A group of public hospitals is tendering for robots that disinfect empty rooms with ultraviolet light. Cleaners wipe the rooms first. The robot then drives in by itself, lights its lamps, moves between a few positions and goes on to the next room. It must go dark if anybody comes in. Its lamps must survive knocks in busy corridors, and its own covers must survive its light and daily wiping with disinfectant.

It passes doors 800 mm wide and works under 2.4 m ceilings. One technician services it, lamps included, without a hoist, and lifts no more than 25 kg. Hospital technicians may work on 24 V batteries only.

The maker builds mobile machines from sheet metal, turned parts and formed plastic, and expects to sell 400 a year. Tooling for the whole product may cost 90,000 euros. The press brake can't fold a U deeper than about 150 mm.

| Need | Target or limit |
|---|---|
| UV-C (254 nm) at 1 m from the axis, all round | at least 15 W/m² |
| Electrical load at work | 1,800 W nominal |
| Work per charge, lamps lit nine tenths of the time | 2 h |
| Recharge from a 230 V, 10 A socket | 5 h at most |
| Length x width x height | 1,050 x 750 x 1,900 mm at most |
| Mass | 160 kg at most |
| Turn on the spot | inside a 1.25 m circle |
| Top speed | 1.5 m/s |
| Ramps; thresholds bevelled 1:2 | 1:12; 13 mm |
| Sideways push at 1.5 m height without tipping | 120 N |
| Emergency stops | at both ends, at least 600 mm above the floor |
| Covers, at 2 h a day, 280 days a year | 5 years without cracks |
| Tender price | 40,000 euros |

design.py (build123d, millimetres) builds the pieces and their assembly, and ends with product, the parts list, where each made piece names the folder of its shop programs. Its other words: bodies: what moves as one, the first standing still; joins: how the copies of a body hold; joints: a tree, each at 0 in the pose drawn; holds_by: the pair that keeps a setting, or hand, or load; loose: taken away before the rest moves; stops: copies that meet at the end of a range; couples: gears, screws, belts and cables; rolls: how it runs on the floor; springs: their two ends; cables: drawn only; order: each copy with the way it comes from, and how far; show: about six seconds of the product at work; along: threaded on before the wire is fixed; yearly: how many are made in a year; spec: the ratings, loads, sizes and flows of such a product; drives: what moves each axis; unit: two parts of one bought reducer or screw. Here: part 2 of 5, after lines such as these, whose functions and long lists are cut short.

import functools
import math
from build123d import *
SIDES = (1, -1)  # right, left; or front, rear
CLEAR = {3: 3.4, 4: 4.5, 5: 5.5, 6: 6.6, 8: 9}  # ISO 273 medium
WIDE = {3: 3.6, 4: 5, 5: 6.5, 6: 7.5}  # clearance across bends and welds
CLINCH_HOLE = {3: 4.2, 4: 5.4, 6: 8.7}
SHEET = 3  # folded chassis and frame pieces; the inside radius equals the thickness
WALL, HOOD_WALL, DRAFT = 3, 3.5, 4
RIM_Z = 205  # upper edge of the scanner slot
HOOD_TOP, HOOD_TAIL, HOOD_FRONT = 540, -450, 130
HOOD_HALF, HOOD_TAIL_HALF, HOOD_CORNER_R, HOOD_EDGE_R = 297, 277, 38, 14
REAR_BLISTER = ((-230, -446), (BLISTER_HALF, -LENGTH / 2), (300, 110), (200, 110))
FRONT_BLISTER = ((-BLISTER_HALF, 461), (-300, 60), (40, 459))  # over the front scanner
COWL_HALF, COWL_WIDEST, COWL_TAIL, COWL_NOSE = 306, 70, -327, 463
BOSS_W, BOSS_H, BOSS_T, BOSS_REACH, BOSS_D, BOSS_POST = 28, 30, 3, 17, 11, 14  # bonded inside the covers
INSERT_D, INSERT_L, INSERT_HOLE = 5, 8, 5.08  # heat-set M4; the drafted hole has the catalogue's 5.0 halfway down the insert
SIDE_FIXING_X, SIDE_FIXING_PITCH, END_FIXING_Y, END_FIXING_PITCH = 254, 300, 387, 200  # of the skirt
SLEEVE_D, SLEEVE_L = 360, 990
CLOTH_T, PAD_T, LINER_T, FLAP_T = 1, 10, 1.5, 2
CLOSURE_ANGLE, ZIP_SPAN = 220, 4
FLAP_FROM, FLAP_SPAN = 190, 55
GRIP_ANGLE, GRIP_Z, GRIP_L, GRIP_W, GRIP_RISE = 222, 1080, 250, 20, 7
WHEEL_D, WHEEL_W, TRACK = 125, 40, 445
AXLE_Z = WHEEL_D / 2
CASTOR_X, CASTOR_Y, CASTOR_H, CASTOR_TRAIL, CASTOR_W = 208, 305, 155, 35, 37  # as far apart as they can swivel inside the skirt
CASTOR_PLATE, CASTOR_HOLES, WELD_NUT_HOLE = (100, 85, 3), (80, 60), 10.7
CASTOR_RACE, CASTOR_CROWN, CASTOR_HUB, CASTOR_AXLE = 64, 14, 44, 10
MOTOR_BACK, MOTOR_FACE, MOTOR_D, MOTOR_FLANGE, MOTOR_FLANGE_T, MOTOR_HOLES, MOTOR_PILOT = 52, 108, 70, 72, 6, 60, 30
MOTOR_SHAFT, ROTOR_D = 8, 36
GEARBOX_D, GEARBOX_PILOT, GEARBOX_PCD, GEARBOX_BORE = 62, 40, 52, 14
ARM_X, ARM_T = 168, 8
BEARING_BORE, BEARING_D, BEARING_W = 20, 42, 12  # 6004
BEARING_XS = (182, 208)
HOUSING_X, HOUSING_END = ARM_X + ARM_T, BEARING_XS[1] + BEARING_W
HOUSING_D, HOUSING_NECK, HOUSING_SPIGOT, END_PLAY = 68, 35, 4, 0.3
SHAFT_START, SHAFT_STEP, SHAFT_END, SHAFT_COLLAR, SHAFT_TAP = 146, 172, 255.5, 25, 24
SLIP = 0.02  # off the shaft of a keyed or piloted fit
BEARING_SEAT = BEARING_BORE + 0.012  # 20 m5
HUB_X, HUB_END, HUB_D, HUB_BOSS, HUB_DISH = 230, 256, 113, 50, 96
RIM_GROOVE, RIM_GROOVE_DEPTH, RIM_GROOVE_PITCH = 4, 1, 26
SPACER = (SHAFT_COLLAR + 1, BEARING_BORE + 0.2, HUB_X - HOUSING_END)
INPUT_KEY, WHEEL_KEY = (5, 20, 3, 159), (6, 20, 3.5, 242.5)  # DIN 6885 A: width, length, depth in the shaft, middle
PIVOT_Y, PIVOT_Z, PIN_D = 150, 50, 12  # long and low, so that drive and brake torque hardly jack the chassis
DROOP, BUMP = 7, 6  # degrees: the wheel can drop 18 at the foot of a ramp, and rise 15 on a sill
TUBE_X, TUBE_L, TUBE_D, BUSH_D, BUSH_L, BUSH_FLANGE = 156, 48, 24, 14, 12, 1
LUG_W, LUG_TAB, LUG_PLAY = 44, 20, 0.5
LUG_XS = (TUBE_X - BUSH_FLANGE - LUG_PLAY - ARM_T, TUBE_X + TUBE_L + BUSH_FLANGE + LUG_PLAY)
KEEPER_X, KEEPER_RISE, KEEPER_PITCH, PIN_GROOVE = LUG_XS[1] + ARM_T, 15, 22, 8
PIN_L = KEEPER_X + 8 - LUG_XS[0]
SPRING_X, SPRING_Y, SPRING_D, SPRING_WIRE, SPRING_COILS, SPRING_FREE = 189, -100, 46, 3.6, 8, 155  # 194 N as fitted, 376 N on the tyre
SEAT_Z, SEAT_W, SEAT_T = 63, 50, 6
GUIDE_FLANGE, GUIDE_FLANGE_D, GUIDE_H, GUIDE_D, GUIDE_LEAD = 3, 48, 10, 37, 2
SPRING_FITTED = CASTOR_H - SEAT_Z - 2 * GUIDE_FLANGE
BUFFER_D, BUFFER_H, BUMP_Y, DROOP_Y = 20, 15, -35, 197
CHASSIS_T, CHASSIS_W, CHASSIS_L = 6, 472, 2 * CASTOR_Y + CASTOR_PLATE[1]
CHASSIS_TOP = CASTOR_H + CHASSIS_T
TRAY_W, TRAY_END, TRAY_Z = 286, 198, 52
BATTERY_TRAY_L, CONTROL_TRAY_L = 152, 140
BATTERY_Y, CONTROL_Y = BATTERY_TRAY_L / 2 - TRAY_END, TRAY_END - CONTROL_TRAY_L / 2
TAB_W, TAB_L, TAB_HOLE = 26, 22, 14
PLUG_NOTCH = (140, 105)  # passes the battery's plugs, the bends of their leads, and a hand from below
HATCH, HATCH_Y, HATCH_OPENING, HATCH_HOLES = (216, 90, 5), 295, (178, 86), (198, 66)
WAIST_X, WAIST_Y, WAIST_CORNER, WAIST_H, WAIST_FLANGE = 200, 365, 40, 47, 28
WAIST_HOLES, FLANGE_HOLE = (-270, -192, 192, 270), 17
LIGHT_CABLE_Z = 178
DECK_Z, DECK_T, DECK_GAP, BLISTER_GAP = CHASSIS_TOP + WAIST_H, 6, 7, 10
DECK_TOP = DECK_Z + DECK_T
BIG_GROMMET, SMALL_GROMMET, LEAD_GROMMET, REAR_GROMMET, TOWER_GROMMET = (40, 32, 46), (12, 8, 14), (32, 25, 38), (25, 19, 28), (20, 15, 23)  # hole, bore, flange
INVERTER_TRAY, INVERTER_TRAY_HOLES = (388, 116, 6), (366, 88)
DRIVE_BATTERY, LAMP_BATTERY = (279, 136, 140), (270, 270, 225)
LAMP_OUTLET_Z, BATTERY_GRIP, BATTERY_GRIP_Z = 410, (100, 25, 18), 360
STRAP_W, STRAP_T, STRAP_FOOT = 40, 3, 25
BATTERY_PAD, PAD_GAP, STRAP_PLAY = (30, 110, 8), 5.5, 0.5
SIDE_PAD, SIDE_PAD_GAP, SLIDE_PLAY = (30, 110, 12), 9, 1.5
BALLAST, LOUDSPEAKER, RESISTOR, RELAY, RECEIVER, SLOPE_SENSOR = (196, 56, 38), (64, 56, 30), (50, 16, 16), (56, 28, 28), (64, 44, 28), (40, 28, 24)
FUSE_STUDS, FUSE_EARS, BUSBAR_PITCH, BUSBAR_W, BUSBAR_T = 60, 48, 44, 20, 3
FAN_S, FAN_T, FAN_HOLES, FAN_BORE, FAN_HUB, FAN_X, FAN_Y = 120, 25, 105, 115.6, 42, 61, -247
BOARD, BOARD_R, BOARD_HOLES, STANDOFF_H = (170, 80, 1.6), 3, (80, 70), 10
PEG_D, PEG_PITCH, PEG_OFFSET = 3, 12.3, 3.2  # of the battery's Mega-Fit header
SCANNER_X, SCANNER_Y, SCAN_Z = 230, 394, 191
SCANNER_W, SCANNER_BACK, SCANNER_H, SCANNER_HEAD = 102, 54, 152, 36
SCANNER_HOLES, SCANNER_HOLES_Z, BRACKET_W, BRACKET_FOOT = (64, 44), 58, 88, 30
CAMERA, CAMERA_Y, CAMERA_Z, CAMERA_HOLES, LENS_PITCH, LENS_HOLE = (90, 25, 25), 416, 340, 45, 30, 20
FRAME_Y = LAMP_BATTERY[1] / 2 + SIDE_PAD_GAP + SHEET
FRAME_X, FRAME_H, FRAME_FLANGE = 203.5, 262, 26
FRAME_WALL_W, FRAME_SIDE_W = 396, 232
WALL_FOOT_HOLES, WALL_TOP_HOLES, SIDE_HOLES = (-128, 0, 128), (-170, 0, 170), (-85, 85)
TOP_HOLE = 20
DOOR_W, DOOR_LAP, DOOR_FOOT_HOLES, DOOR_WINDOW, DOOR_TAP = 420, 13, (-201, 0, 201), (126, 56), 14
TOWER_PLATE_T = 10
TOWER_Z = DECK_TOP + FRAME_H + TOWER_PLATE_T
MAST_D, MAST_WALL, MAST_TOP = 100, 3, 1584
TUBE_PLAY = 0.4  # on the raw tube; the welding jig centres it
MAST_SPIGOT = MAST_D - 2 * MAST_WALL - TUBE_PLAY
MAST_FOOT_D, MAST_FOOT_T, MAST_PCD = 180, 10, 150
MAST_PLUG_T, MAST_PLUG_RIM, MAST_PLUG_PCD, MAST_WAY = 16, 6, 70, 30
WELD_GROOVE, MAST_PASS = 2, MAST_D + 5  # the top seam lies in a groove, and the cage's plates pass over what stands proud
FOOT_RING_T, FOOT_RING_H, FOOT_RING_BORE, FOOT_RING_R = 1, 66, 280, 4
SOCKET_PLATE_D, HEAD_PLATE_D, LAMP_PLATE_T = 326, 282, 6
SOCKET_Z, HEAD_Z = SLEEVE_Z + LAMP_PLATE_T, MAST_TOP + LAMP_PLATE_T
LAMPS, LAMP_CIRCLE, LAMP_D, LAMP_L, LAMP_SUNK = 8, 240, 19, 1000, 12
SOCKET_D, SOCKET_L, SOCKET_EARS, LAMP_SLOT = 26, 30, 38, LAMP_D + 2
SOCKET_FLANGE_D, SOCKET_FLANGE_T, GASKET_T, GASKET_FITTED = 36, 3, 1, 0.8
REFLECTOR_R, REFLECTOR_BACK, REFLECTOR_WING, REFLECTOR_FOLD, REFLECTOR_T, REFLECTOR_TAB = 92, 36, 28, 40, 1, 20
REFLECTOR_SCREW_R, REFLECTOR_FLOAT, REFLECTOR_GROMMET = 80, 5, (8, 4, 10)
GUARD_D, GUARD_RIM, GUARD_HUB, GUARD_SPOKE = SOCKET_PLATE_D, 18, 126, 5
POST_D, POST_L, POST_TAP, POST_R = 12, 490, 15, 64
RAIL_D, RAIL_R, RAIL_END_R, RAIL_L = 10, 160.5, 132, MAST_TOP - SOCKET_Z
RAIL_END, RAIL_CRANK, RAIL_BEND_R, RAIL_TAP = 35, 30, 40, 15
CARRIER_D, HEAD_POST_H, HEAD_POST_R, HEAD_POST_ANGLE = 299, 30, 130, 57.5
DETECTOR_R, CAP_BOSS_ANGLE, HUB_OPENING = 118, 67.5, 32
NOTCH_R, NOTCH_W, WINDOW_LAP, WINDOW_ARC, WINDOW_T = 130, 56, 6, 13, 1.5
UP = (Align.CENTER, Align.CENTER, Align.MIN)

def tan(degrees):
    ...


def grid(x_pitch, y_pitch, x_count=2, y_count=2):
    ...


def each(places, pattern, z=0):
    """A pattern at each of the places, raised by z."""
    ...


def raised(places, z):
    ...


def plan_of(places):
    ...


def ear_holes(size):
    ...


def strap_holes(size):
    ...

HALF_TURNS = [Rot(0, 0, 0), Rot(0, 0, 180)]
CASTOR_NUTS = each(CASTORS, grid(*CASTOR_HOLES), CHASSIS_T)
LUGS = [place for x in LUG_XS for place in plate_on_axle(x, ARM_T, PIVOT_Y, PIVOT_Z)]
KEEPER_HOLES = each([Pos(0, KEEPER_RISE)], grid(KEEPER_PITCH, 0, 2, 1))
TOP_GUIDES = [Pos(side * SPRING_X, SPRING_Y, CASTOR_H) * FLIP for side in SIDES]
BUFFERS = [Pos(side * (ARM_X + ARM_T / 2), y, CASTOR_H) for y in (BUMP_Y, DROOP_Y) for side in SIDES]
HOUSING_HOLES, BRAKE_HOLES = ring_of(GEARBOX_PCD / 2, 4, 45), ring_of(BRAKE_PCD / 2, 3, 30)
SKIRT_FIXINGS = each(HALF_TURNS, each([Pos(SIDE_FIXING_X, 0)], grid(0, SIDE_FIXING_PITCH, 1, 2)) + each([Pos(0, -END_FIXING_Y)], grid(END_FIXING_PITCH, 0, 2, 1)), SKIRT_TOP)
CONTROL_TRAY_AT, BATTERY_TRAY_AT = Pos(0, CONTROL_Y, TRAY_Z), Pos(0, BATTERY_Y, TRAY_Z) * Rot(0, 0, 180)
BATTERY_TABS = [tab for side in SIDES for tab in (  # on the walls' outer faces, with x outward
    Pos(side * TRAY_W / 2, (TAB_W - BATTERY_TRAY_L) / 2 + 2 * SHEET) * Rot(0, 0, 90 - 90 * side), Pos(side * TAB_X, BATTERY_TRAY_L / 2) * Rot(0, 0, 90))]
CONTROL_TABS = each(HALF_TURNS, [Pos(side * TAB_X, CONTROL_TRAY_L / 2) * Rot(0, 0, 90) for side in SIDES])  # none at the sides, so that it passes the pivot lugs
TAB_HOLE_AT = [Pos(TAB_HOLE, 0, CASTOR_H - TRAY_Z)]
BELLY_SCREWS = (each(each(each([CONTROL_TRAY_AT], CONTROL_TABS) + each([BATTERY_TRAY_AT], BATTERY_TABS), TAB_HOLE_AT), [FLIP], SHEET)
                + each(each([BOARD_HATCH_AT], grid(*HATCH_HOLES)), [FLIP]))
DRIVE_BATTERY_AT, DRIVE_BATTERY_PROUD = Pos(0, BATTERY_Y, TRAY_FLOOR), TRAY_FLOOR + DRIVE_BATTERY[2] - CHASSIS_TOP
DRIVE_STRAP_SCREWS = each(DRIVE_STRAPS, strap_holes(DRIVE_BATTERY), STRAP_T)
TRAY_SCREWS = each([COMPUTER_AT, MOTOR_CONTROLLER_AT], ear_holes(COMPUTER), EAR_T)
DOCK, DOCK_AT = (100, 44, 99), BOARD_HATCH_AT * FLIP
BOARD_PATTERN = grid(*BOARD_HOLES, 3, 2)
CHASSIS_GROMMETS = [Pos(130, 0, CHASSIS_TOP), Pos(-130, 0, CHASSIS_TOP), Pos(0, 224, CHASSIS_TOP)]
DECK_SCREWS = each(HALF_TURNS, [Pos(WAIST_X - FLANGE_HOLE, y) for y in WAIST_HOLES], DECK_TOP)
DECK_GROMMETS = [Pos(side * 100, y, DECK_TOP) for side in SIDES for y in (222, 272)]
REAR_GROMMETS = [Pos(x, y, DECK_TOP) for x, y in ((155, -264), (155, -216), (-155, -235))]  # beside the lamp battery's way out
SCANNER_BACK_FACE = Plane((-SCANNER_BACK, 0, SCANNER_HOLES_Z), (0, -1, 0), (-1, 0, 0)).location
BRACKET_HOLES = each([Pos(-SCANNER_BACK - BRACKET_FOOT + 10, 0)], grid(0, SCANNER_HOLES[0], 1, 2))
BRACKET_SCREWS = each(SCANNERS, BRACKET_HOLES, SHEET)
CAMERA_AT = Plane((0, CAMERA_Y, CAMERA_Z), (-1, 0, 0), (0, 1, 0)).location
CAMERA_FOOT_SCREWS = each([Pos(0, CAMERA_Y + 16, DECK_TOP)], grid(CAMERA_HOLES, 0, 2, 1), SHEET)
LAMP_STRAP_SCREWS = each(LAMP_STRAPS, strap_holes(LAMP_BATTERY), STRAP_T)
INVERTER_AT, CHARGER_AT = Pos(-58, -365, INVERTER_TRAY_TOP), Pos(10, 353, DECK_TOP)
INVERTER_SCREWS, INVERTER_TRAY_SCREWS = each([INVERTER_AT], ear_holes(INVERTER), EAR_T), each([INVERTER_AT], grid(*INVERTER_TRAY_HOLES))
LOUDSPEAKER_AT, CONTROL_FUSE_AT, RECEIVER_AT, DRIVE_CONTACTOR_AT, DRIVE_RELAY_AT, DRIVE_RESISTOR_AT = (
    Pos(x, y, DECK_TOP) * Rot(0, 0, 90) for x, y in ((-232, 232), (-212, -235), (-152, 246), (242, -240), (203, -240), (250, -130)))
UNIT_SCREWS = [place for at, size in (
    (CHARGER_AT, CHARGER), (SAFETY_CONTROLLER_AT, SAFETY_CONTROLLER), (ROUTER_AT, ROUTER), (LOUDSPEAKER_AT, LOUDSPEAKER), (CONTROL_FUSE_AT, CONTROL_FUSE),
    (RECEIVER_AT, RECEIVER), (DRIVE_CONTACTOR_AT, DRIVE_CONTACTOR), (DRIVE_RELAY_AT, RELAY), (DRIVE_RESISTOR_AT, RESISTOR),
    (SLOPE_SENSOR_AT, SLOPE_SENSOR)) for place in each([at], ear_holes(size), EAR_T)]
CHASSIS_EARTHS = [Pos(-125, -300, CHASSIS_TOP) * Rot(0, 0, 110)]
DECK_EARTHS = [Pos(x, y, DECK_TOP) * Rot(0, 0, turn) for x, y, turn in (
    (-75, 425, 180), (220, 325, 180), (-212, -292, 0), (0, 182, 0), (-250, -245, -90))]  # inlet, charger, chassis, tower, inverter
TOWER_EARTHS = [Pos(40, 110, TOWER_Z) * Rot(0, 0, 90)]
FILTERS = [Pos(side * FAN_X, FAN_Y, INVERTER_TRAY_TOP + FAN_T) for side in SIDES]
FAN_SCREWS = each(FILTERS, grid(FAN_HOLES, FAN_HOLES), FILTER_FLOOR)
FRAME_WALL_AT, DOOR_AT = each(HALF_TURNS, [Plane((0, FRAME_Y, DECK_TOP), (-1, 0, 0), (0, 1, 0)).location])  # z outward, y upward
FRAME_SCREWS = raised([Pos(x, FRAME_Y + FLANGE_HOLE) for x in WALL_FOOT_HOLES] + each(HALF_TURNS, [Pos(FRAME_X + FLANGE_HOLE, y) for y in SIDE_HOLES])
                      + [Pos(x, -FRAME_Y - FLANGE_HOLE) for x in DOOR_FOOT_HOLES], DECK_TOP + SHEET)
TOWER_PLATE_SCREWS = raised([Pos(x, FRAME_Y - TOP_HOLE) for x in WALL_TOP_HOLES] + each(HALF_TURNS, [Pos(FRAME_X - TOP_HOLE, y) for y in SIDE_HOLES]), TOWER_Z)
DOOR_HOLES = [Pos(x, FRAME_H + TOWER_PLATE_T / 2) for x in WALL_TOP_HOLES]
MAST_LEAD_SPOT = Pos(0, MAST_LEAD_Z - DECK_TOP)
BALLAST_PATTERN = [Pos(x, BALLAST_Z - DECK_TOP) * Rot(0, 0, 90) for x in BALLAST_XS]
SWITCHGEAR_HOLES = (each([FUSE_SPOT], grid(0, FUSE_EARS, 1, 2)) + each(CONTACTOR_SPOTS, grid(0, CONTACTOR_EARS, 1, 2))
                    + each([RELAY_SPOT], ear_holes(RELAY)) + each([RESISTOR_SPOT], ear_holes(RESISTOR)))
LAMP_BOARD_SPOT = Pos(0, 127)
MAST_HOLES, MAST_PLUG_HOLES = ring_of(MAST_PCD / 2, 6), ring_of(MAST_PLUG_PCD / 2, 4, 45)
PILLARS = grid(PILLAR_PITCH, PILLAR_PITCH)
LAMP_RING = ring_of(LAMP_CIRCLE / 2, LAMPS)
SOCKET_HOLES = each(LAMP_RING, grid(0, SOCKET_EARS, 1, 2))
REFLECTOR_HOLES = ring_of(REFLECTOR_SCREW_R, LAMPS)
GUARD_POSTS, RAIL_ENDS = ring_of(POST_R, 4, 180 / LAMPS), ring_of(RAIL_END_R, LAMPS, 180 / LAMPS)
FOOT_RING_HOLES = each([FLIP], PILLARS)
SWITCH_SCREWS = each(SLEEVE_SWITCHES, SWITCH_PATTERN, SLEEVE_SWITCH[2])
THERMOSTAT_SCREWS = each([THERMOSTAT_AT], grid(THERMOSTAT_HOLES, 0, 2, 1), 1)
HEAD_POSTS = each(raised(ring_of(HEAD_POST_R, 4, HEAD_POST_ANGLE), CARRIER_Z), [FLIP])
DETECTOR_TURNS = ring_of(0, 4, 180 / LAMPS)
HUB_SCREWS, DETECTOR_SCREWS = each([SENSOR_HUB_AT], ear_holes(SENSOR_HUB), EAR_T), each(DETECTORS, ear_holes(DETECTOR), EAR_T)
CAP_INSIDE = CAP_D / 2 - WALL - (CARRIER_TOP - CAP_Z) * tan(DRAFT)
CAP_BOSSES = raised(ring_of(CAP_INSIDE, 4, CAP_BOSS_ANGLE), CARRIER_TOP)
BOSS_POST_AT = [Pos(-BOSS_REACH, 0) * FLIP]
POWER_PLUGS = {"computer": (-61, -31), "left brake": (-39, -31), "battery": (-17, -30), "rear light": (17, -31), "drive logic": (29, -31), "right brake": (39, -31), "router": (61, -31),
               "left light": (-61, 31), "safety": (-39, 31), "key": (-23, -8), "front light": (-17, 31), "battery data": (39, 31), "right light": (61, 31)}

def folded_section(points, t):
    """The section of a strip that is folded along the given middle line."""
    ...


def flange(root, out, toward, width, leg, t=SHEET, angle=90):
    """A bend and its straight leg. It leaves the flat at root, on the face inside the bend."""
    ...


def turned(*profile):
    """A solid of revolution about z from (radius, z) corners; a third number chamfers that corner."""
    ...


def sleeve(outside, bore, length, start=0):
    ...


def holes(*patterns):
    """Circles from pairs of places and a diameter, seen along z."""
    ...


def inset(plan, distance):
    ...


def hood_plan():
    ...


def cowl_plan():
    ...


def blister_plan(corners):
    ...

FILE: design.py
def boss(pad):
    """A post for a threaded insert, tied by a rib to a pad that is bonded to the leaning wall at x = 0."""
    with BuildPart() as part:
        add(pad)
        with BuildSketch():
            with Locations((-BOSS_REACH, 0)):
                Circle(BOSS_D / 2)
        extrude(amount=BOSS_POST, taper=1)
        with BuildSketch():
            with Locations((-BOSS_REACH, 0)):
                Rectangle(BOSS_REACH - 2, BOSS_T + 1, align=(Align.MIN, Align.CENTER))
        extrude(amount=BOSS_POST, taper=1)
        fillet([edge for edge in part.edges(Select.NEW) if edge.center().Z > 1], 1.2)
        with BuildSketch():
            with Locations((-BOSS_REACH, 0)):
                Circle(INSERT_HOLE / 2)
        extrude(amount=BOSS_POST, taper=0.6, mode=Mode.SUBTRACT)
    return part.part


BOSS_SECTION = ((-BOSS_T - 1.5, 0), (0, 0), (-BOSS_H * tan(DRAFT), BOSS_H), (-BOSS_T - 1.5 + BOSS_H * tan(1), BOSS_H))


def make_cover_boss():
    with BuildPart() as pad:
        with BuildSketch(Plane.XZ):
            Polygon(*BOSS_SECTION, align=None)
        extrude(amount=BOSS_W, both=True)
        with BuildSketch():
            Rectangle(BOSS_W, BOSS_W)
        extrude(amount=BOSS_H, taper=2, mode=Mode.INTERSECT)
    return boss(pad.part)


def make_cap_boss():
    with BuildPart() as pad:
        with BuildSketch(Plane.XZ):
            Polygon(*BOSS_SECTION, align=None)
        revolve(axis=Axis((-CAP_INSIDE, 0, 0), (0, 0, 1)))
        with BuildSketch():
            Rectangle(BOSS_W, BOSS_W)
        extrude(amount=BOSS_H, taper=2, mode=Mode.INTERSECT)
    return boss(pad.part)


def on_wall(plan, x, y, wall=WALL):
    """The place on the deck where a boss meets a cover's wall, nearest to x, y."""
    edge = min(plan.edges(), key=lambda e: e.distance_to((x, y, 0)))
    point = edge.closest_points((x, y, 0))[0]
    outward = edge.tangent_at(point).cross(Vector(0, 0, 1))
    outward *= math.copysign(1, outward.dot(point))
    sag = BOSS_W ** 2 / 8 / edge.radius if edge.geom_type == GeomType.CIRCLE else 0
    point -= outward * (wall + (DECK_TOP - RIM_Z) * tan(DRAFT) + sag)
    return Plane((point.X, point.Y, DECK_TOP), outward, (0, 0, 1)).location


HOOD_BOSSES = ([on_wall(hood_plan(), *spot, HOOD_WALL) for spot in ((-HOOD_HALF, -30), (-HOOD_HALF, -270), (-190, HOOD_TAIL))]
               + [on_wall(blister_plan(REAR_BLISTER), *spot, HOOD_WALL) for spot in ((HOOD_HALF, -30), (HOOD_HALF, -200), (50, HOOD_TAIL))])
COWL_BOSSES = ([on_wall(cowl_plan(), *spot) for spot in ((COWL_HALF, 200), (-COWL_HALF, 190), (90, COWL_NOSE))]
               + [on_wall(blister_plan(FRONT_BLISTER), -140, COWL_NOSE)])
COVER_POSTS = each(HOOD_BOSSES + COWL_BOSSES, BOSS_POST_AT)
CAP_POSTS = each(CAP_BOSSES, BOSS_POST_AT)


# ---------------------------------------------------------------- Sleeve

def wrap(outside, thickness, span):
    """A layer that starts on the x axis and runs round the tower."""
    with BuildPart() as layer:
        with BuildSketch(Plane.XZ):
            with Locations((outside, 0)):
                Rectangle(thickness, SLEEVE_L, align=(Align.MAX, Align.MIN))
        revolve(axis=Axis.Z, revolution_arc=span)
    return layer.part


SLEEVE_COVER = (SLEEVE_D / 2, CLOTH_T, 360 - ZIP_SPAN)
SLEEVE_PAD = (SLEEVE_D / 2 - CLOTH_T, PAD_T, 360 - ZIP_SPAN)
SLEEVE_LINER = (SLEEVE_D / 2 - CLOTH_T - PAD_T, LINER_T, 360 - ZIP_SPAN)
SLEEVE_FLAP = (SLEEVE_D / 2 + FLAP_T, FLAP_T, FLAP_SPAN)


def make_sleeve_cover():
    return wrap(*SLEEVE_COVER)


def make_sleeve_pad():
    return wrap(*SLEEVE_PAD)


def make_sleeve_liner():
    return wrap(*SLEEVE_LINER)


def make_sleeve_flap():
    return wrap(*SLEEVE_FLAP)


def make_sleeve_zip():
    return wrap(SLEEVE_D / 2, CLOTH_T, ZIP_SPAN)


def make_sleeve_grip():
    half = [(GRIP_L / 2 - 55, FLAP_T / 2 + GRIP_RISE), (GRIP_L / 2 - 40, FLAP_T / 2), (GRIP_L / 2, FLAP_T / 2)]
    with BuildPart() as grip:
        with BuildSketch(Plane.XZ):
            add(folded_section([(-x, z) for x, z in half[::-1]] + half, FLAP_T))
        extrude(amount=GRIP_W / 2, both=True)
    return grip.part


# ---------------------------------------------------------------- Chassis

def make_chassis_plate():
    with BuildPart() as plate:
        with BuildSketch() as blank:
            Rectangle(CHASSIS_W, CHASSIS_L)
            Rectangle(2 * (WAIST_X - WAIST_CORNER) + 40, 2 * WAIST_Y + 20)
            with GridLocations(0, 2 * CASTOR_Y, 1, 2):  # ears for the castors
                Rectangle(2 * CASTOR_X + CASTOR_PLATE[0] + 6, CASTOR_PLATE[1])
            with GridLocations(0, SIDE_FIXING_PITCH, 1, 2):  # outriggers for the skirt
                Rectangle(2 * SIDE_FIXING_X + 28, 40)
            with GridLocations(END_FIXING_PITCH, 0, 2, 1):
                Rectangle(40, 2 * END_FIXING_Y + 28)
            with Locations((0, CONTROL_Y)):
                Rectangle(TRAY_W - 2 * SHEET, CONTROL_TRAY_L - 2 * SHEET, mode=Mode.SUBTRACT)
            with Locations((0, BATTERY_Y)):
                Rectangle(TRAY_W, BATTERY_TRAY_L - 2 * SHEET, mode=Mode.SUBTRACT)
            with Locations((0, SHEET - TRAY_END)):
                Rectangle(*PLUG_NOTCH, align=(Align.CENTER, Align.MAX), mode=Mode.SUBTRACT)
            with Locations((0, HATCH_Y)):
                Rectangle(*HATCH_OPENING, mode=Mode.SUBTRACT)
            fillet(blank.vertices(), 6)
            with Locations(*plan_of(raised(LUGS, ARM_T / 2))):
                Rectangle(ARM_T + LUG_PLAY, LUG_TAB + LUG_PLAY, mode=Mode.SUBTRACT)
            add(holes((CASTOR_NUTS, WELD_NUT_HOLE), (SKIRT_FIXINGS, WIDE[5]), (CHASSIS_GROMMETS, BIG_GROMMET[0])), mode=Mode.SUBTRACT)
            add(holes((BUFFERS + TOP_GUIDES, 6), (DRIVE_STRAP_SCREWS + BELLY_SCREWS + CHASSIS_EARTHS, 5)), mode=Mode.SUBTRACT)
        extrude(amount=CHASSIS_T)
    return plate.part


def tray(length, tabs, nuts=()):
    """A pan that hangs under the chassis plate by four tabs; cooling air enters over its rim."""
    flat_w, flat_l, rim = TRAY_W - 4 * SHEET, length - 4 * SHEET, CASTOR_H - TRAY_Z - 2 * SHEET
    with BuildPart() as pan:
        with BuildSketch():
            Rectangle(flat_w, flat_l)
            with GridLocations(70, 0, 3, 1):  # drain slots
                SlotOverall(70, 8, rotation=90, mode=Mode.SUBTRACT)
            if nuts:
                add(holes((nuts, CLINCH_HOLE[4])), mode=Mode.SUBTRACT)
        extrude(amount=SHEET)
        for side in SIDES:
            add(flange((0, side * flat_l / 2, SHEET), (0, side, 0), (0, 0, 1), flat_w, rim - 2 * SHEET))
            add(flange((side * flat_w / 2, 0, SHEET), (side, 0, 0), (0, 0, 1), flat_l, rim - 2 * SHEET))
        with Locations(*tabs):
            add(flange((0, 0, rim), (0, 0, 1), (1, 0, 0), TAB_W, TAB_L - SHEET))
        with Locations(*each(tabs, TAB_HOLE_AT)):
            Hole(WIDE[5] / 2, SHEET)
    return pan.part


def make_battery_tray():
    return tray(BATTERY_TRAY_L, BATTERY_TABS)


def make_control_tray():
    return tray(CONTROL_TRAY_L, CONTROL_TABS, each([CONTROL_TRAY_AT.inverse()], TRAY_SCREWS))


def make_board_hatch():
    with BuildPart() as hatch:
        with BuildSketch():
            RectangleRounded(*HATCH[:2], 6)
            add(holes((ear_holes(DOCK), 4), (BOARD_PATTERN, 3), (grid(*HATCH_HOLES), WIDE[5])), mode=Mode.SUBTRACT)
        extrude(amount=HATCH[2])
    return hatch.part


def waist_wall(length, flange_length):
    """An upright with its outer face on x = 0, and a flange that carries the deck."""
    with BuildPart() as wall:
        Box(SHEET, length, WAIST_H - 2 * SHEET, align=(Align.MAX, Align.CENTER, Align.MIN))
        add(flange((-SHEET, 0, WAIST_H - 2 * SHEET), (0, 0, 1), (-1, 0, 0), flange_length, WAIST_FLANGE - 2 * SHEET))
        with Locations(Pos(0, 0, LIGHT_CABLE_Z - CHASSIS_TOP) * Rot(0, 90, 0)):
            Hole(SMALL_GROMMET[0] / 2, SHEET)
    return wall.part


def make_waist_side():
    set_back = 2 * SHEET * tan(45 / 2)
    half, high = WAIST_Y - WAIST_CORNER - set_back, WAIST_H - 2 * SHEET
    with BuildPart() as wall:
        add(waist_wall(2 * half, 2 * max(WAIST_HOLES) + 40))
        with Locations(*[(-FLANGE_HOLE, y, WAIST_H) for y in WAIST_HOLES]):
            Hole(CLINCH_HOLE[6] / 2, SHEET)
        for end in SIDES:
            add(flange((-SHEET, end * half, high / 2), (0, end, 0), (-1, 0, 0), high, WAIST_CORNER * math.sqrt(2) - set_back, angle=45))
    return wall.part


def make_waist_end():
    length = 2 * (WAIST_X - WAIST_CORNER - SHEET)
    return waist_wall(length, length - 30)


def make_pivot_lug():
    with BuildPart() as lug:
        with BuildSketch():
            Circle(LUG_W / 2)
            Rectangle(LUG_W, CASTOR_H - PIVOT_Z, align=(Align.CENTER, Align.MIN))
            Rectangle(LUG_TAB, CHASSIS_TOP - 1 - PIVOT_Z, align=(Align.CENTER, Align.MIN))
            add(holes(([Pos()], PIN_D), (KEEPER_HOLES, 5)), mode=Mode.SUBTRACT)
        extrude(amount=ARM_T)
    return lug.part


def make_deck():
    with BuildPart() as deck:
        with BuildSketch():
            for plans, keep in (((hood_plan(), blister_plan(REAR_BLISTER)), Keep.TOP), ((cowl_plan(), blister_plan(FRONT_BLISTER)), Keep.BOTTOM)):
                for plan, gap in zip(plans, (DECK_GAP, BLISTER_GAP)):
                    add(split(inset(plan, gap), Plane.XZ.offset(-HOOD_FRONT - DECK_GAP), keep, mode=Mode.PRIVATE))
            with Locations(*each(HALF_TURNS, [Pos(SCANNER_X - SCANNER_W / 2, SCANNER_W / 2 - SCANNER_Y)])):  # corners cut away for the scanners
                RectangleRounded(2 * SCANNER_W, 2 * SCANNER_W, SCANNER_W / 2, align=(Align.MIN, Align.MAX), mode=Mode.SUBTRACT)
            with Locations((0, FAN_Y)):  # air way under the fans
                RectangleRounded(2 * FAN_X + FAN_S - 4, FAN_S - 6, 4, mode=Mode.SUBTRACT)
            with Locations(*plan_of(each([LOUDSPEAKER_AT], grid(0, 14, 1, 3)))):  # sound slots
                SlotOverall(36, 8, rotation=90, mode=Mode.SUBTRACT)
            add(holes((DECK_SCREWS, WIDE[6]), (COVER_POSTS + INVERTER_SCREWS, CLEAR[6]), (DECK_GROMMETS, BIG_GROMMET[0]), (REAR_GROMMETS, REAR_GROMMET[0])), mode=Mode.SUBTRACT)
            add(holes((FRAME_SCREWS + LAMP_STRAP_SCREWS + BRACKET_SCREWS + CAMERA_FOOT_SCREWS + INVERTER_TRAY_SCREWS + DECK_EARTHS, 5), (UNIT_SCREWS, 4)), mode=Mode.SUBTRACT)
        extrude(amount=DECK_T)
    return deck.part


def make_inverter_tray():
    """The inverter and both fans come off on it, which clears the deck behind the lamp battery."""
    with BuildPart() as plate:
        with BuildSketch() as blank:
            with Locations(*plan_of([INVERTER_AT])):
                Rectangle(*INVERTER_TRAY[:2])
            with Locations((0, FAN_Y)):
                Rectangle(2 * FAN_X + FAN_S + 4, FAN_S + 4)
            fillet(blank.vertices(), 6)
            with Locations(*plan_of(FILTERS)):  # air slots
                for x in range(-42, 43, 14):
                    with Locations((x, 0)):
                        SlotOverall(round(2 * math.sqrt((FAN_BORE / 2 - 2) ** 2 - x ** 2)), 8, rotation=90, mode=Mode.SUBTRACT)
            add(holes((INVERTER_TRAY_SCREWS, WIDE[5]), (INVERTER_SCREWS + FAN_SCREWS, 4)), mode=Mode.SUBTRACT)
        extrude(amount=INVERTER_TRAY[2])
    return plate.part


def strap(size, height, play):
    """A hat-shaped strap of that height inside, with so much play on each side of its battery."""
    leg = (size[1] + STRAP_T) / 2 + play
    half = [(leg, height + STRAP_T / 2), (leg, STRAP_T / 2), (size[1] / 2 + STRAP_FOOT, STRAP_T / 2)]
    with BuildPart() as hat:
        with BuildSketch(Plane.YZ):
            add(folded_section([(-y, z) for y, z in half[::-1]] + half, STRAP_T))
        extrude(amount=STRAP_W / 2, both=True)
        extrude(holes((strap_holes(size), WIDE[5])), amount=STRAP_T, mode=Mode.SUBTRACT)
    return hat.part


def make_drive_battery_strap():
    return strap(DRIVE_BATTERY, DRIVE_BATTERY_PROUD + PAD_GAP, STRAP_PLAY)


def make_lamp_battery_strap():
    """Two of them make a tunnel, and stay on the deck when the battery slides out."""
    return strap(LAMP_BATTERY, LAMP_BATTERY[2] + SLIDE_PLAY, SLIDE_PLAY)


def make_scanner_bracket():
    """About the scanner's axis."""
    upright = -SCANNER_BACK - SHEET / 2
    with BuildPart() as bracket:
        with BuildSketch(Plane.XZ):
            add(folded_section([(-SCANNER_BACK - BRACKET_FOOT, SHEET / 2), (upright, SHEET / 2), (upright, SCANNER_HOLES_Z + SCANNER_HOLES[1] / 2 + 10)], SHEET))
        extrude(amount=BRACKET_W / 2, both=True)
        extrude(holes((BRACKET_HOLES, WIDE[5])), amount=SHEET, mode=Mode.SUBTRACT)
        with BuildSketch(SCANNER_BACK_FACE):  # slots, to level the scan plane
            with Locations(*grid(*SCANNER_HOLES)):
                SlotCenterToCenter(3, CLEAR[5], rotation=90)
        extrude(amount=SHEET, mode=Mode.SUBTRACT)
    return bracket.part


def make_camera_bracket():
    to_bracket = Pos(0, -CAMERA_Y, -DECK_TOP)
    with BuildPart() as bracket:
        with BuildSketch(Plane.YZ):
            add(folded_section([(BRACKET_FOOT - SHEET, SHEET / 2), (-SHEET / 2, SHEET / 2), (-SHEET / 2, CAMERA_Z - DECK_TOP + 12)], SHEET))
        extrude(amount=CAMERA_HOLES / 2 + 12, both=True)
        extrude(holes((each([to_bracket], CAMERA_FOOT_SCREWS), WIDE[5])), amount=SHEET, mode=Mode.SUBTRACT)
        with Locations(*each([to_bracket * CAMERA_AT], grid(CAMERA_HOLES, 0, 2, 1))):
            Hole(WIDE[3] / 2, SHEET)
    return bracket.part


# ---------------------------------------------------------------- Drive unit

def horn(y, swing):
    """The ends of the arm's edge that lies flat on the buffer at y when the arm has swung so far."""
    pivot = Vector(PIVOT_Y, PIVOT_Z - AXLE_Z)
    return [pivot + Vector(y + side * 13 - PIVOT_Y, CASTOR_H - BUFFER_H - PIVOT_Z).rotate(Axis.Z, -swing) for side in SIDES]


def make_swing_arm():
    """About the axle, with x forward and y upward."""
    seat, tail, belly, eye = SEAT_Z - SEAT_T - AXLE_Z, SPRING_Y - SEAT_W / 2 - 4, 38, LUG_W / 2
    pivot = PIVOT_Z - AXLE_Z
    with BuildPart() as arm:
        with BuildSketch() as blank:
            Polygon((tail, seat), (tail, seat - 16), (-30, -belly), (25, -belly), (PIVOT_Y + 12, pivot - eye), *horn(DROOP_Y, DROOP),
                    (PIVOT_Y - 10, pivot + eye + 10), (15, belly), *horn(BUMP_Y, -BUMP), (BUMP_Y - 33, seat), align=None)
            fillet(blank.vertices(), 4)
            add(holes(([Pos()], GEARBOX_PILOT), (HOUSING_HOLES, CLEAR[5]), ([Pos(PIVOT_Y, pivot)], TUBE_D + 0.4)), mode=Mode.SUBTRACT)
        extrude(amount=ARM_T)
    return arm.part


def make_pivot_tube():
    return turned((BUSH_D / 2, 0, 0.5), (TUBE_D / 2, 0, 0.5), (TUBE_D / 2, TUBE_L, 0.5), (BUSH_D / 2, TUBE_L, 0.5))


def make_spring_seat():
    with BuildPart() as seat:
        with BuildSketch():
            RectangleRounded(SEAT_W, SEAT_W, 4)
            Circle(6 / 2, mode=Mode.SUBTRACT)
        extrude(amount=-SEAT_T)
    return seat.part


PIN_R = PIN_D / 2 - SLIP
PIN_GROOVE_Z = (KEEPER_X - LUG_XS[0] - 0.2, KEEPER_X - LUG_XS[0] + SHEET + 0.2)


def make_pivot_pin():
    near, far = PIN_GROOVE_Z
    return turned((0, 0), (PIN_R, 0, 1), (PIN_R, near), (PIN_GROOVE / 2, near), (PIN_GROOVE / 2, far), (PIN_R, far), (PIN_R, PIN_L, 1), (0, PIN_L))


def make_pin_keeper():
    """An axle holder after DIN 15058, about the pin's axis."""
    with BuildPart() as keeper:
        with BuildSketch():
            with Locations((0, PIN_GROOVE / 2 + 0.3)):
                RectangleRounded(LUG_W - 4, 20, 2, align=(Align.CENTER, Align.MIN))
            add(holes((KEEPER_HOLES, CLEAR[5])), mode=Mode.SUBTRACT)
        extrude(amount=SHEET)
    return keeper.part


def make_spring_guide():
    return turned((CLEAR[6] / 2, 0), (GUIDE_FLANGE_D / 2, 0), (GUIDE_FLANGE_D / 2, GUIDE_FLANGE), (GUIDE_D / 2, GUIDE_FLANGE), (GUIDE_D / 2, GUIDE_H, GUIDE_LEAD),
                  (CLEAR[6] / 2, GUIDE_H))


def make_wheel_spring():
    """The room that the coil takes as fitted."""
    return sleeve(SPRING_D, SPRING_D - 2 * SPRING_WIRE, SPRING_FITTED)


HOUSING_L, HOUSING_FLOOR = HOUSING_END - HOUSING_X, BEARING_XS[0] - END_PLAY - HOUSING_X


def make_bearing_housing():
    spigot = (GEARBOX_PILOT - 2 * SLIP) / 2
    with BuildPart() as housing:
        add(turned((HOUSING_NECK / 2, -HOUSING_SPIGOT), (spigot, -HOUSING_SPIGOT, 0.5), (spigot, 0), (HOUSING_D / 2, 0, 0.5), (HOUSING_D / 2, HOUSING_L, 0.5),
                   (BEARING_D / 2, HOUSING_L, 0.5), (BEARING_D / 2, HOUSING_FLOOR), (HOUSING_NECK / 2, HOUSING_FLOOR)))
        with Locations(*HOUSING_HOLES):
            Hole(CLEAR[5] / 2)
    return housing.part


def make_bearing_cap():
    with BuildPart() as cap:
        with BuildSketch():
            Circle(HOUSING_D / 2 + 1)
            add(holes(([Pos()], HOUSING_NECK + 2), (HOUSING_HOLES, CLEAR[5])), mode=Mode.SUBTRACT)
        extrude(amount=SHEET)
    return cap.part


def make_key(key):
    """It lies along z, with its underside on y = 0."""
    width, length, _, _ = key
    with BuildPart() as bar:
        with BuildSketch(Plane.XZ):
            SlotOverall(length, width, rotation=90)
        extrude(amount=-width)
    return bar.part


SHAFT_STATIONS = [x - SHAFT_START for x in (SHAFT_STEP, BEARING_XS[0] + BEARING_W, BEARING_XS[1], HOUSING_END + 1, SHAFT_END)]
KEY_SPOTS = [(key, Pos(0, d / 2 - key[2], key[3] - SHAFT_START)) for key, d in ((INPUT_KEY, GEARBOX_BORE), (WHEEL_KEY, BEARING_BORE))]


def make_wheel_shaft():
    step, inner, outer, seat_end, end = SHAFT_STATIONS
    stub, seat, collar, nose = (GEARBOX_BORE - SLIP) / 2, BEARING_SEAT / 2, SHAFT_COLLAR / 2, (BEARING_BORE - SLIP) / 2
    with BuildPart() as shaft:
        add(turned((0, 0), (stub, 0, 1), (stub, step), (seat, step, 1), (seat, inner), (collar, inner), (collar, outer), (seat, outer),
                   (seat, seat_end), (nose, seat_end), (nose, end, 0.5), (0, end)))
        with Locations((0, 0, end)):
            Hole(8 / 2, SHAFT_TAP)
        for key, spot in KEY_SPOTS:
            add(spot * make_key(key), mode=Mode.SUBTRACT)
    return shaft.part


def make_hub_spacer():
    return sleeve(*SPACER)


HUB_KEYWAY = BEARING_BORE / 2 + 2.8  # DIN 6885


def tyre_keys():
    """Two grooves in the rim, which the tyre fills."""
    return [sleeve(HUB_D, HUB_D - 2 * RIM_GROOVE_DEPTH, RIM_GROOVE, (side * RIM_GROOVE_PITCH - RIM_GROOVE) / 2) for side in SIDES]

def make_wheel_hub():
    """About the middle of the tread; the dish reaches over the outer bearing."""
    start, end = HUB_X - TRACK / 2, HUB_END - TRACK / 2
    with BuildPart() as hub:
        add(turned((BEARING_BORE / 2, start, 0.5), (HUB_DISH / 2, start), (HUB_DISH / 2, -WHEEL_W / 2), (HUB_D / 2, -WHEEL_W / 2),
                   (HUB_D / 2, WHEEL_W / 2), (HUB_BOSS / 2, WHEEL_W / 2), (HUB_BOSS / 2, end, 1), (BEARING_BORE / 2, end)))
        add(tyre_keys(), mode=Mode.SUBTRACT)
        Box(WHEEL_KEY[0], HUB_KEYWAY, 2 * WHEEL_W, align=(Align.CENTER, Align.MIN, Align.CENTER), mode=Mode.SUBTRACT)
    return hub.part


def make_tyre():
    half, edge = WHEEL_W / 2, WHEEL_D / 2 - 1.5
    with BuildPart() as tyre:
        with BuildSketch(Plane.XZ) as section:
            with BuildLine():
                Polyline((edge, half), (HUB_D / 2, half), (HUB_D / 2, -half), (edge, -half))
                ThreePointArc((edge, -half), (WHEEL_D / 2, 0), (edge, half))
            make_face()
            fillet(section.vertices().group_by(Axis.X)[-1], 3)
        revolve(axis=Axis.Z)
        add(tyre_keys())
    return tyre.part


# ---------------------------------------------------------------- Upper frame and tower

def frame_panel(width, foot_holes, top_holes, cut_outs):
    """Its outer face lies on z = 0, with y upward. The foot turns outward; a head with holes turns inward under the tower plate, one without laps over that plate's edge."""
    head = [(FRAME_H - SHEET / 2, -SHEET / 2), (FRAME_H - SHEET / 2, -TOP_HOLE - 11)] if top_holes else [(FRAME_H + DOOR_LAP, -SHEET / 2)]
    with BuildPart() as panel:
        with BuildSketch(Plane.YZ):
            add(folded_section([(SHEET / 2, FRAME_FLANGE), (SHEET / 2, -SHEET / 2), *head], SHEET))
        extrude(amount=width / 2, both=True)
        with Locations(*[Pos(x, SHEET, FLANGE_HOLE) * Rot(-90, 0, 0) for x in foot_holes]):
            Hole(WIDE[5] / 2, SHEET)
        for x in top_holes:
            with Locations(Pos(x, FRAME_H, -TOP_HOLE) * Rot(-90, 0, 0)):
                Hole(CLINCH_HOLE[6] / 2, SHEET)
        extrude(cut_outs, amount=-SHEET, mode=Mode.SUBTRACT)
    return panel.part


def ballast_cut_outs():
    with BuildSketch() as cut_outs:
        add(holes((each(BALLAST_PATTERN, ear_holes(BALLAST)), CLINCH_HOLE[4])))
        with Locations((0, 100)):  # air for the battery
            with GridLocations(0, 30, 1, 4):
                SlotOverall(90, 16)
    return cut_outs.sketch


def make_frame_wall():
    with BuildSketch() as cut_outs:
        add([ballast_cut_outs(), holes(([MAST_LEAD_SPOT], LEAD_GROMMET[0]))])
    return frame_panel(FRAME_WALL_W, WALL_FOOT_HOLES, WALL_TOP_HOLES, cut_outs.sketch)


def make_battery_door():
    """The frame's rear wall. It comes off with its ballasts, while the tower stands on the other three."""
    with BuildSketch() as cut_outs:
        add([ballast_cut_outs(), holes((DOOR_HOLES, WIDE[5]))])
        with Locations((0, LAMP_OUTLET_Z - DECK_TOP)):  # the battery is unplugged through this window
            RectangleRounded(*DOOR_WINDOW, 8)
    return frame_panel(DOOR_W, DOOR_FOOT_HOLES, (), cut_outs.sketch)


def make_right_frame_side():
    return frame_panel(FRAME_SIDE_W, SIDE_HOLES, SIDE_HOLES, holes((SWITCHGEAR_HOLES, CLINCH_HOLE[4])))


def make_left_frame_side():
    return frame_panel(FRAME_SIDE_W, SIDE_HOLES, SIDE_HOLES, holes((each([LAMP_BOARD_SPOT], BOARD_PATTERN), CLINCH_HOLE[3])))


DOOR_THREADS = each([Pos(0, 0, TOWER_PLATE_T - TOWER_Z) * DOOR_AT], DOOR_HOLES, -SHEET)


def make_tower_plate():
    with BuildPart() as plate:
        with BuildSketch():
            with Locations((0, SHEET / 2)):
                RectangleRounded(2 * FRAME_X, 2 * FRAME_Y - SHEET, 12)
            add(holes(([Pos()], TOWER_GROMMET[0]), (TOWER_PLATE_SCREWS, WIDE[6]), (MAST_HOLES, 8), (PILLARS, 6), (TOWER_EARTHS, 5)), mode=Mode.SUBTRACT)
        extrude(amount=TOWER_PLATE_T)
        with Locations(*DOOR_THREADS):
            Hole(5 / 2, DOOR_TAP)
    return plate.part


def make_busbar():
    with BuildPart() as bar:
        with BuildSketch():
            SlotCenterToCenter(BUSBAR_PITCH, BUSBAR_W)
            add(holes((grid(BUSBAR_PITCH, 0, 2, 1), CLEAR[8])), mode=Mode.SUBTRACT)
        extrude(amount=BUSBAR_T)
    return bar.part


MAST_L = MAST_TOP - MAST_PLUG_RIM - TOWER_Z


def make_mast():
    return sleeve(MAST_D, MAST_D - 2 * MAST_WALL, MAST_L)


def disc(diameter, thickness, *patterns):
    with BuildPart() as plate:
        with BuildSketch():
            Circle(diameter / 2)
            add(holes(*patterns), mode=Mode.SUBTRACT)
        extrude(amount=thickness)
    return plate.part


def make_mast_foot():
    return disc(MAST_FOOT_D, MAST_FOOT_T, ([Pos()], MAST_D + TUBE_PLAY), (MAST_HOLES, CLEAR[8]))


def make_mast_top():
    spigot = MAST_SPIGOT / 2
    with BuildPart() as plug:
        add(turned((MAST_WAY / 2, -MAST_PLUG_T, 1), (spigot, -MAST_PLUG_T, 1), (spigot, -MAST_PLUG_RIM), (MAST_D / 2, -MAST_PLUG_RIM, WELD_GROOVE),
                   (MAST_D / 2, 0, 0.5), (MAST_WAY / 2, 0)))
        with Locations(*MAST_PLUG_HOLES):
            Hole(6 / 2)
    return plug.part


def make_foot_ring():
    """Spun, and drawn as on the mandrel: the ledge that carries the sleeve lies on z = 0."""
    with BuildPart() as ring:
        Cylinder(SLEEVE_D / 2, FOOT_RING_H, align=UP)
        fillet(ring.edges().group_by(Axis.Z)[0], FOOT_RING_R + FOOT_RING_T)
        offset(amount=-FOOT_RING_T, openings=ring.faces().sort_by(Axis.Z)[-1])
        extrude(holes(([Pos()], FOOT_RING_BORE), (FOOT_RING_HOLES, CLEAR[6])), amount=FOOT_RING_T, mode=Mode.SUBTRACT)
    return ring.part


def make_socket_plate():
    return disc(SOCKET_PLATE_D, LAMP_PLATE_T, ([Pos()], MAST_PASS), (LAMP_RING, SOCKET_D + 1), (PILLARS + GUARD_POSTS, CLEAR[6]), (RAIL_ENDS, CLEAR[5]),
                (REFLECTOR_HOLES, CLEAR[4]), (SOCKET_HOLES, 3))


GASKET, GASKET_R = (SOCKET_FLANGE_D, SOCKET_EARS + 12), 12
GASKET_HOLES = (([Pos()], SOCKET_D + 1), (grid(0, SOCKET_EARS, 1, 2), CLEAR[3]))


def make_socket_gasket():
    with BuildPart() as gasket:
        with BuildSketch():
            RectangleRounded(*GASKET, GASKET_R)
            add(holes(*GASKET_HOLES), mode=Mode.SUBTRACT)
        extrude(amount=GASKET_T)
    return gasket.part


def make_head_plate():
    """Each lamp leaves sideways through a slot, once its grommet is pulled off."""
    with BuildPart() as plate:
        with BuildSketch() as blank:
            Circle(HEAD_PLATE_D / 2)
            with Locations(*LAMP_RING):
                Circle(SOCKET_D / 2, mode=Mode.SUBTRACT)
                Rectangle(HEAD_PLATE_D, LAMP_SLOT, align=(Align.MIN, Align.CENTER), mode=Mode.SUBTRACT)
            fillet([corner for edge in blank.edges().filter_by(GeomType.LINE) for corner in edge.vertices()], 2)
            add(holes(([Pos()], TOWER_GROMMET[0]), (MAST_PLUG_HOLES + HEAD_POSTS, CLEAR[6]), (RAIL_ENDS, CLEAR[5]), (REFLECTOR_HOLES + SWITCH_SCREWS, 4), (THERMOSTAT_SCREWS, 3)),
                mode=Mode.SUBTRACT)
        extrude(amount=LAMP_PLATE_T)
    return plate.part


def make_sensor_carrier():
    """It keeps the lamps' light and hot air out of the cap. Each detector looks down through a notch."""
    with BuildPart() as plate:
        with BuildSketch() as blank:
            Circle(CARRIER_D / 2)
            with Locations(*each(DETECTOR_TURNS, [Pos(NOTCH_R, 0)])):
                Rectangle(NOTCH_W, NOTCH_W, align=(Align.MIN, Align.CENTER), mode=Mode.SUBTRACT)
            fillet([corner for edge in blank.edges().filter_by(GeomType.LINE) for corner in edge.vertices()], 2)
            add(holes(([Pos()], HUB_OPENING), (CAP_POSTS, WIDE[4]), (HEAD_POSTS, CLINCH_HOLE[6]), (HUB_SCREWS + DETECTOR_SCREWS, CLINCH_HOLE[4])), mode=Mode.SUBTRACT)
        extrude(amount=SHEET)
    return plate.part


def window_corners():
    """Corners with their radii; the middle one is rounded to the carrier's edge."""
    edge, half = CARRIER_D / 2, NOTCH_W / 2 + 2 * WINDOW_LAP
    tip = edge / math.cos(math.radians(WINDOW_ARC))
    side = [(NOTCH_R - WINDOW_LAP, half, 3), (tip - half * tan(WINDOW_ARC), half, 3)]
    return [*[(x, -y, r) for x, y, r in side], (tip, 0, edge), *side[::-1]]


def make_radar_window():
    """Filled silicone, half a wavelength thick: it shuts a notch against UV-C and passes 60 GHz."""
    with BuildPart() as window:
        with BuildSketch() as blank:
            Polygon(*[corner[:2] for corner in window_corners()], align=None)
            for x, y, radius in window_corners():
                fillet(blank.vertices().sort_by_distance((x, y, 0))[0], radius)
        extrude(amount=WINDOW_T)
    return window.part


def make_guard_ring():
    """Its notches back the guard rails at half height. It stands on four posts, and its spokes pass between the reflectors to lean on the mast."""
    with BuildPart() as ring:
        with BuildSketch() as blank:
            Circle(GUARD_D / 2)
            Circle(GUARD_D / 2 - GUARD_RIM, mode=Mode.SUBTRACT)
            with PolarLocations(0, LAMPS, 180 / LAMPS):
                Rectangle((GUARD_D - GUARD_RIM) / 2, GUARD_SPOKE, align=(Align.MIN, Align.CENTER))
            Circle(GUARD_HUB / 2)
            add(holes((GUARD_POSTS, POST_D + 8)))
            fillet([corner for edge in blank.edges().filter_by(GeomType.LINE) for corner in edge.vertices()], 3)
            with PolarLocations(RAIL_R + RAIL_D / 2, LAMPS, 180 / LAMPS):
                SlotCenterToCenter(RAIL_D, RAIL_D + 0.6, mode=Mode.SUBTRACT)
            add(holes(([Pos()], MAST_PASS), (GUARD_POSTS, CLEAR[6])), mode=Mode.SUBTRACT)
        extrude(amount=LAMP_PLATE_T)
    return ring.part


def make_guard_rail():
    """Keeps hands and the sleeve off the lamps; its crank leads the sleeve on, clear of the guard ring and the socket plate."""
    crank, knee = RAIL_R - RAIL_END_R, RAIL_END + RAIL_BEND_R * tan(RAIL_CRANK / 2)
    half = [(0, 0), (0, knee), (crank, knee + crank / tan(RAIL_CRANK))]
    with BuildPart() as rail:
        with BuildLine(Plane.XZ) as middle:
            FilletPolyline(*half, *[(x, RAIL_L - z) for x, z in half[::-1]], radius=RAIL_BEND_R)
        with BuildSketch():
            Circle(RAIL_D / 2)
        sweep(path=middle.line)
        with Locations((0, 0, 0), (0, 0, RAIL_L)):
            Hole(5 / 2, RAIL_TAP)
    return rail.part


def make_guard_post():
    with BuildPart() as post:
        add(turned((0, 0), (POST_D / 2, 0, 0.5), (POST_D / 2, POST_L, 0.5), (0, POST_L)))
        with Locations((0, 0, 0), (0, 0, POST_L)):
            Hole(6 / 2, POST_TAP)
    return post.part


REFLECTOR_L = MAST_TOP - SOCKET_Z - REFLECTOR_FLOAT


def make_reflector():
    """A trough behind one lamp, with its bright face on x = 0. Its foot is screwed down from under the socket plate; its head slides in a grommet as it warms."""
    t, flat = REFLECTOR_T, REFLECTOR_L - 4 * REFLECTOR_T
    with BuildPart() as trough:
        Box(t, REFLECTOR_BACK, flat - 16, align=(Align.MAX, Align.CENTER, Align.CENTER))
        Box(t, REFLECTOR_TAB, flat, align=(Align.MAX, Align.CENTER, Align.CENTER))
        for side in SIDES:
            add(flange((0, side * REFLECTOR_BACK / 2, 0), (0, side, 0), (1, 0, 0), flat - 16, REFLECTOR_WING, t, REFLECTOR_FOLD))
            add(flange((-t, 0, side * flat / 2), (0, 0, side), (-1, 0, 0), REFLECTOR_TAB, REFLECTOR_TAB - 2 * t, t))
        with Locations((REFLECTOR_SCREW_R - REFLECTOR_R, 0)):
            Hole(CLINCH_HOLE[4] / 2)
            Cylinder(REFLECTOR_GROMMET[0] / 2, REFLECTOR_L, align=UP, mode=Mode.SUBTRACT)
    return trough.part


def circuit_board(*pegs):
    with BuildPart() as board:
        with BuildSketch():
            RectangleRounded(*BOARD[:2], BOARD_R)
            add(holes((BOARD_PATTERN, 3.2), *pegs), mode=Mode.SUBTRACT)
        extrude(amount=BOARD[2])
    return board.part


def make_power_board():
    return circuit_board((each([Pos(*POWER_PLUGS["battery"]) * Pos(0, -PEG_OFFSET)], grid(PEG_PITCH, 0, 2, 1)), PEG_D))


def make_lamp_board():
    return circuit_board()


# ---------------------------------------------------------------- Bought units

def make_castor_plate():
    with BuildPart() as plate:
        with BuildSketch():
            RectangleRounded(*CASTOR_PLATE[:2], 7.5)
            add(holes((grid(*CASTOR_HOLES), CLEAR[8])), mode=Mode.SUBTRACT)
        extrude(amount=-CASTOR_PLATE[2])
        add(turned((0, -20), (6, -20), (9, -17.2), (6, -17.2), (6, -8.5), (29, -8.5), (23, -3), (0, -3)))  # upper race and king pin
    return plate.part


CASTOR_AXLE_AT = Pos(0, -CASTOR_TRAIL, AXLE_Z - CASTOR_H) * Rot(0, 90, 0)


def make_castor_fork():
    with BuildPart() as fork:
        with BuildSketch(Plane.XZ):
            with Locations((0, -CASTOR_CROWN - CASTOR_H)):
                RectangleRounded(CASTOR_HUB + 6, 2 * CASTOR_H, 7.5)
                RectangleRounded(CASTOR_HUB, 2 * CASTOR_H - 6, 4.5, mode=Mode.SUBTRACT)
        extrude(amount=WHEEL_D, both=True)
        with BuildSketch(Plane.YZ) as side:
            low = AXLE_Z - CASTOR_H - 14
            Polygon((CASTOR_RACE / 2, 0), (-CASTOR_RACE / 2, 0), (-CASTOR_RACE / 2, -28), (-CASTOR_TRAIL - 17, low), (-CASTOR_TRAIL + 6, low), (CASTOR_RACE / 2, -28), align=None)
            fillet(side.vertices().group_by(Axis.Y)[0], 11)
        extrude(amount=CASTOR_HUB, both=True, mode=Mode.INTERSECT)
        with Locations((0, 0, -CASTOR_CROWN)):
            Cone(CASTOR_RACE / 2, 29, 5.5, align=UP)  # lower race
            Cylinder(6.1, 14, mode=Mode.SUBTRACT)
        with Locations(CASTOR_AXLE_AT):
            Cylinder(CASTOR_AXLE / 2, CASTOR_HUB + 22)
        for side in SIDES:  # axle bolt's head and nut
            with BuildSketch(Plane(CASTOR_AXLE_AT).offset(side * (CASTOR_HUB / 2 + 3))):
                RegularPolygon(8, 6, major_radius=False)
            extrude(amount=side * 6.5)
    return fork.part


def make_castor_wheel():
    half = [(CASTOR_AXLE / 2 + 0.1, CASTOR_HUB / 2 - 0.2), (13, CASTOR_HUB / 2 - 0.2), (15, 9), (42, 9), (47, CASTOR_W / 2), (WHEEL_D / 2, CASTOR_W / 2)]
    with BuildPart() as wheel:
        add(turned(*[(r, -z) for r, z in half], *half[::-1]))
        fillet(wheel.edges().filter_by(GeomType.CIRCLE).group_by(SortBy.RADIUS)[-1], 6)
    return wheel.part


MOTOR_L, GEARBOX_L = MOTOR_FACE - MOTOR_BACK, ARM_X - MOTOR_FACE


def motor_shaft_section():
    """The motor's shaft ends have a flat."""
    with BuildSketch() as section:
        Circle(MOTOR_SHAFT / 2)
        with Locations((0, MOTOR_SHAFT - 1)):
            Rectangle(MOTOR_SHAFT, MOTOR_SHAFT, mode=Mode.SUBTRACT)
    return section.sketch
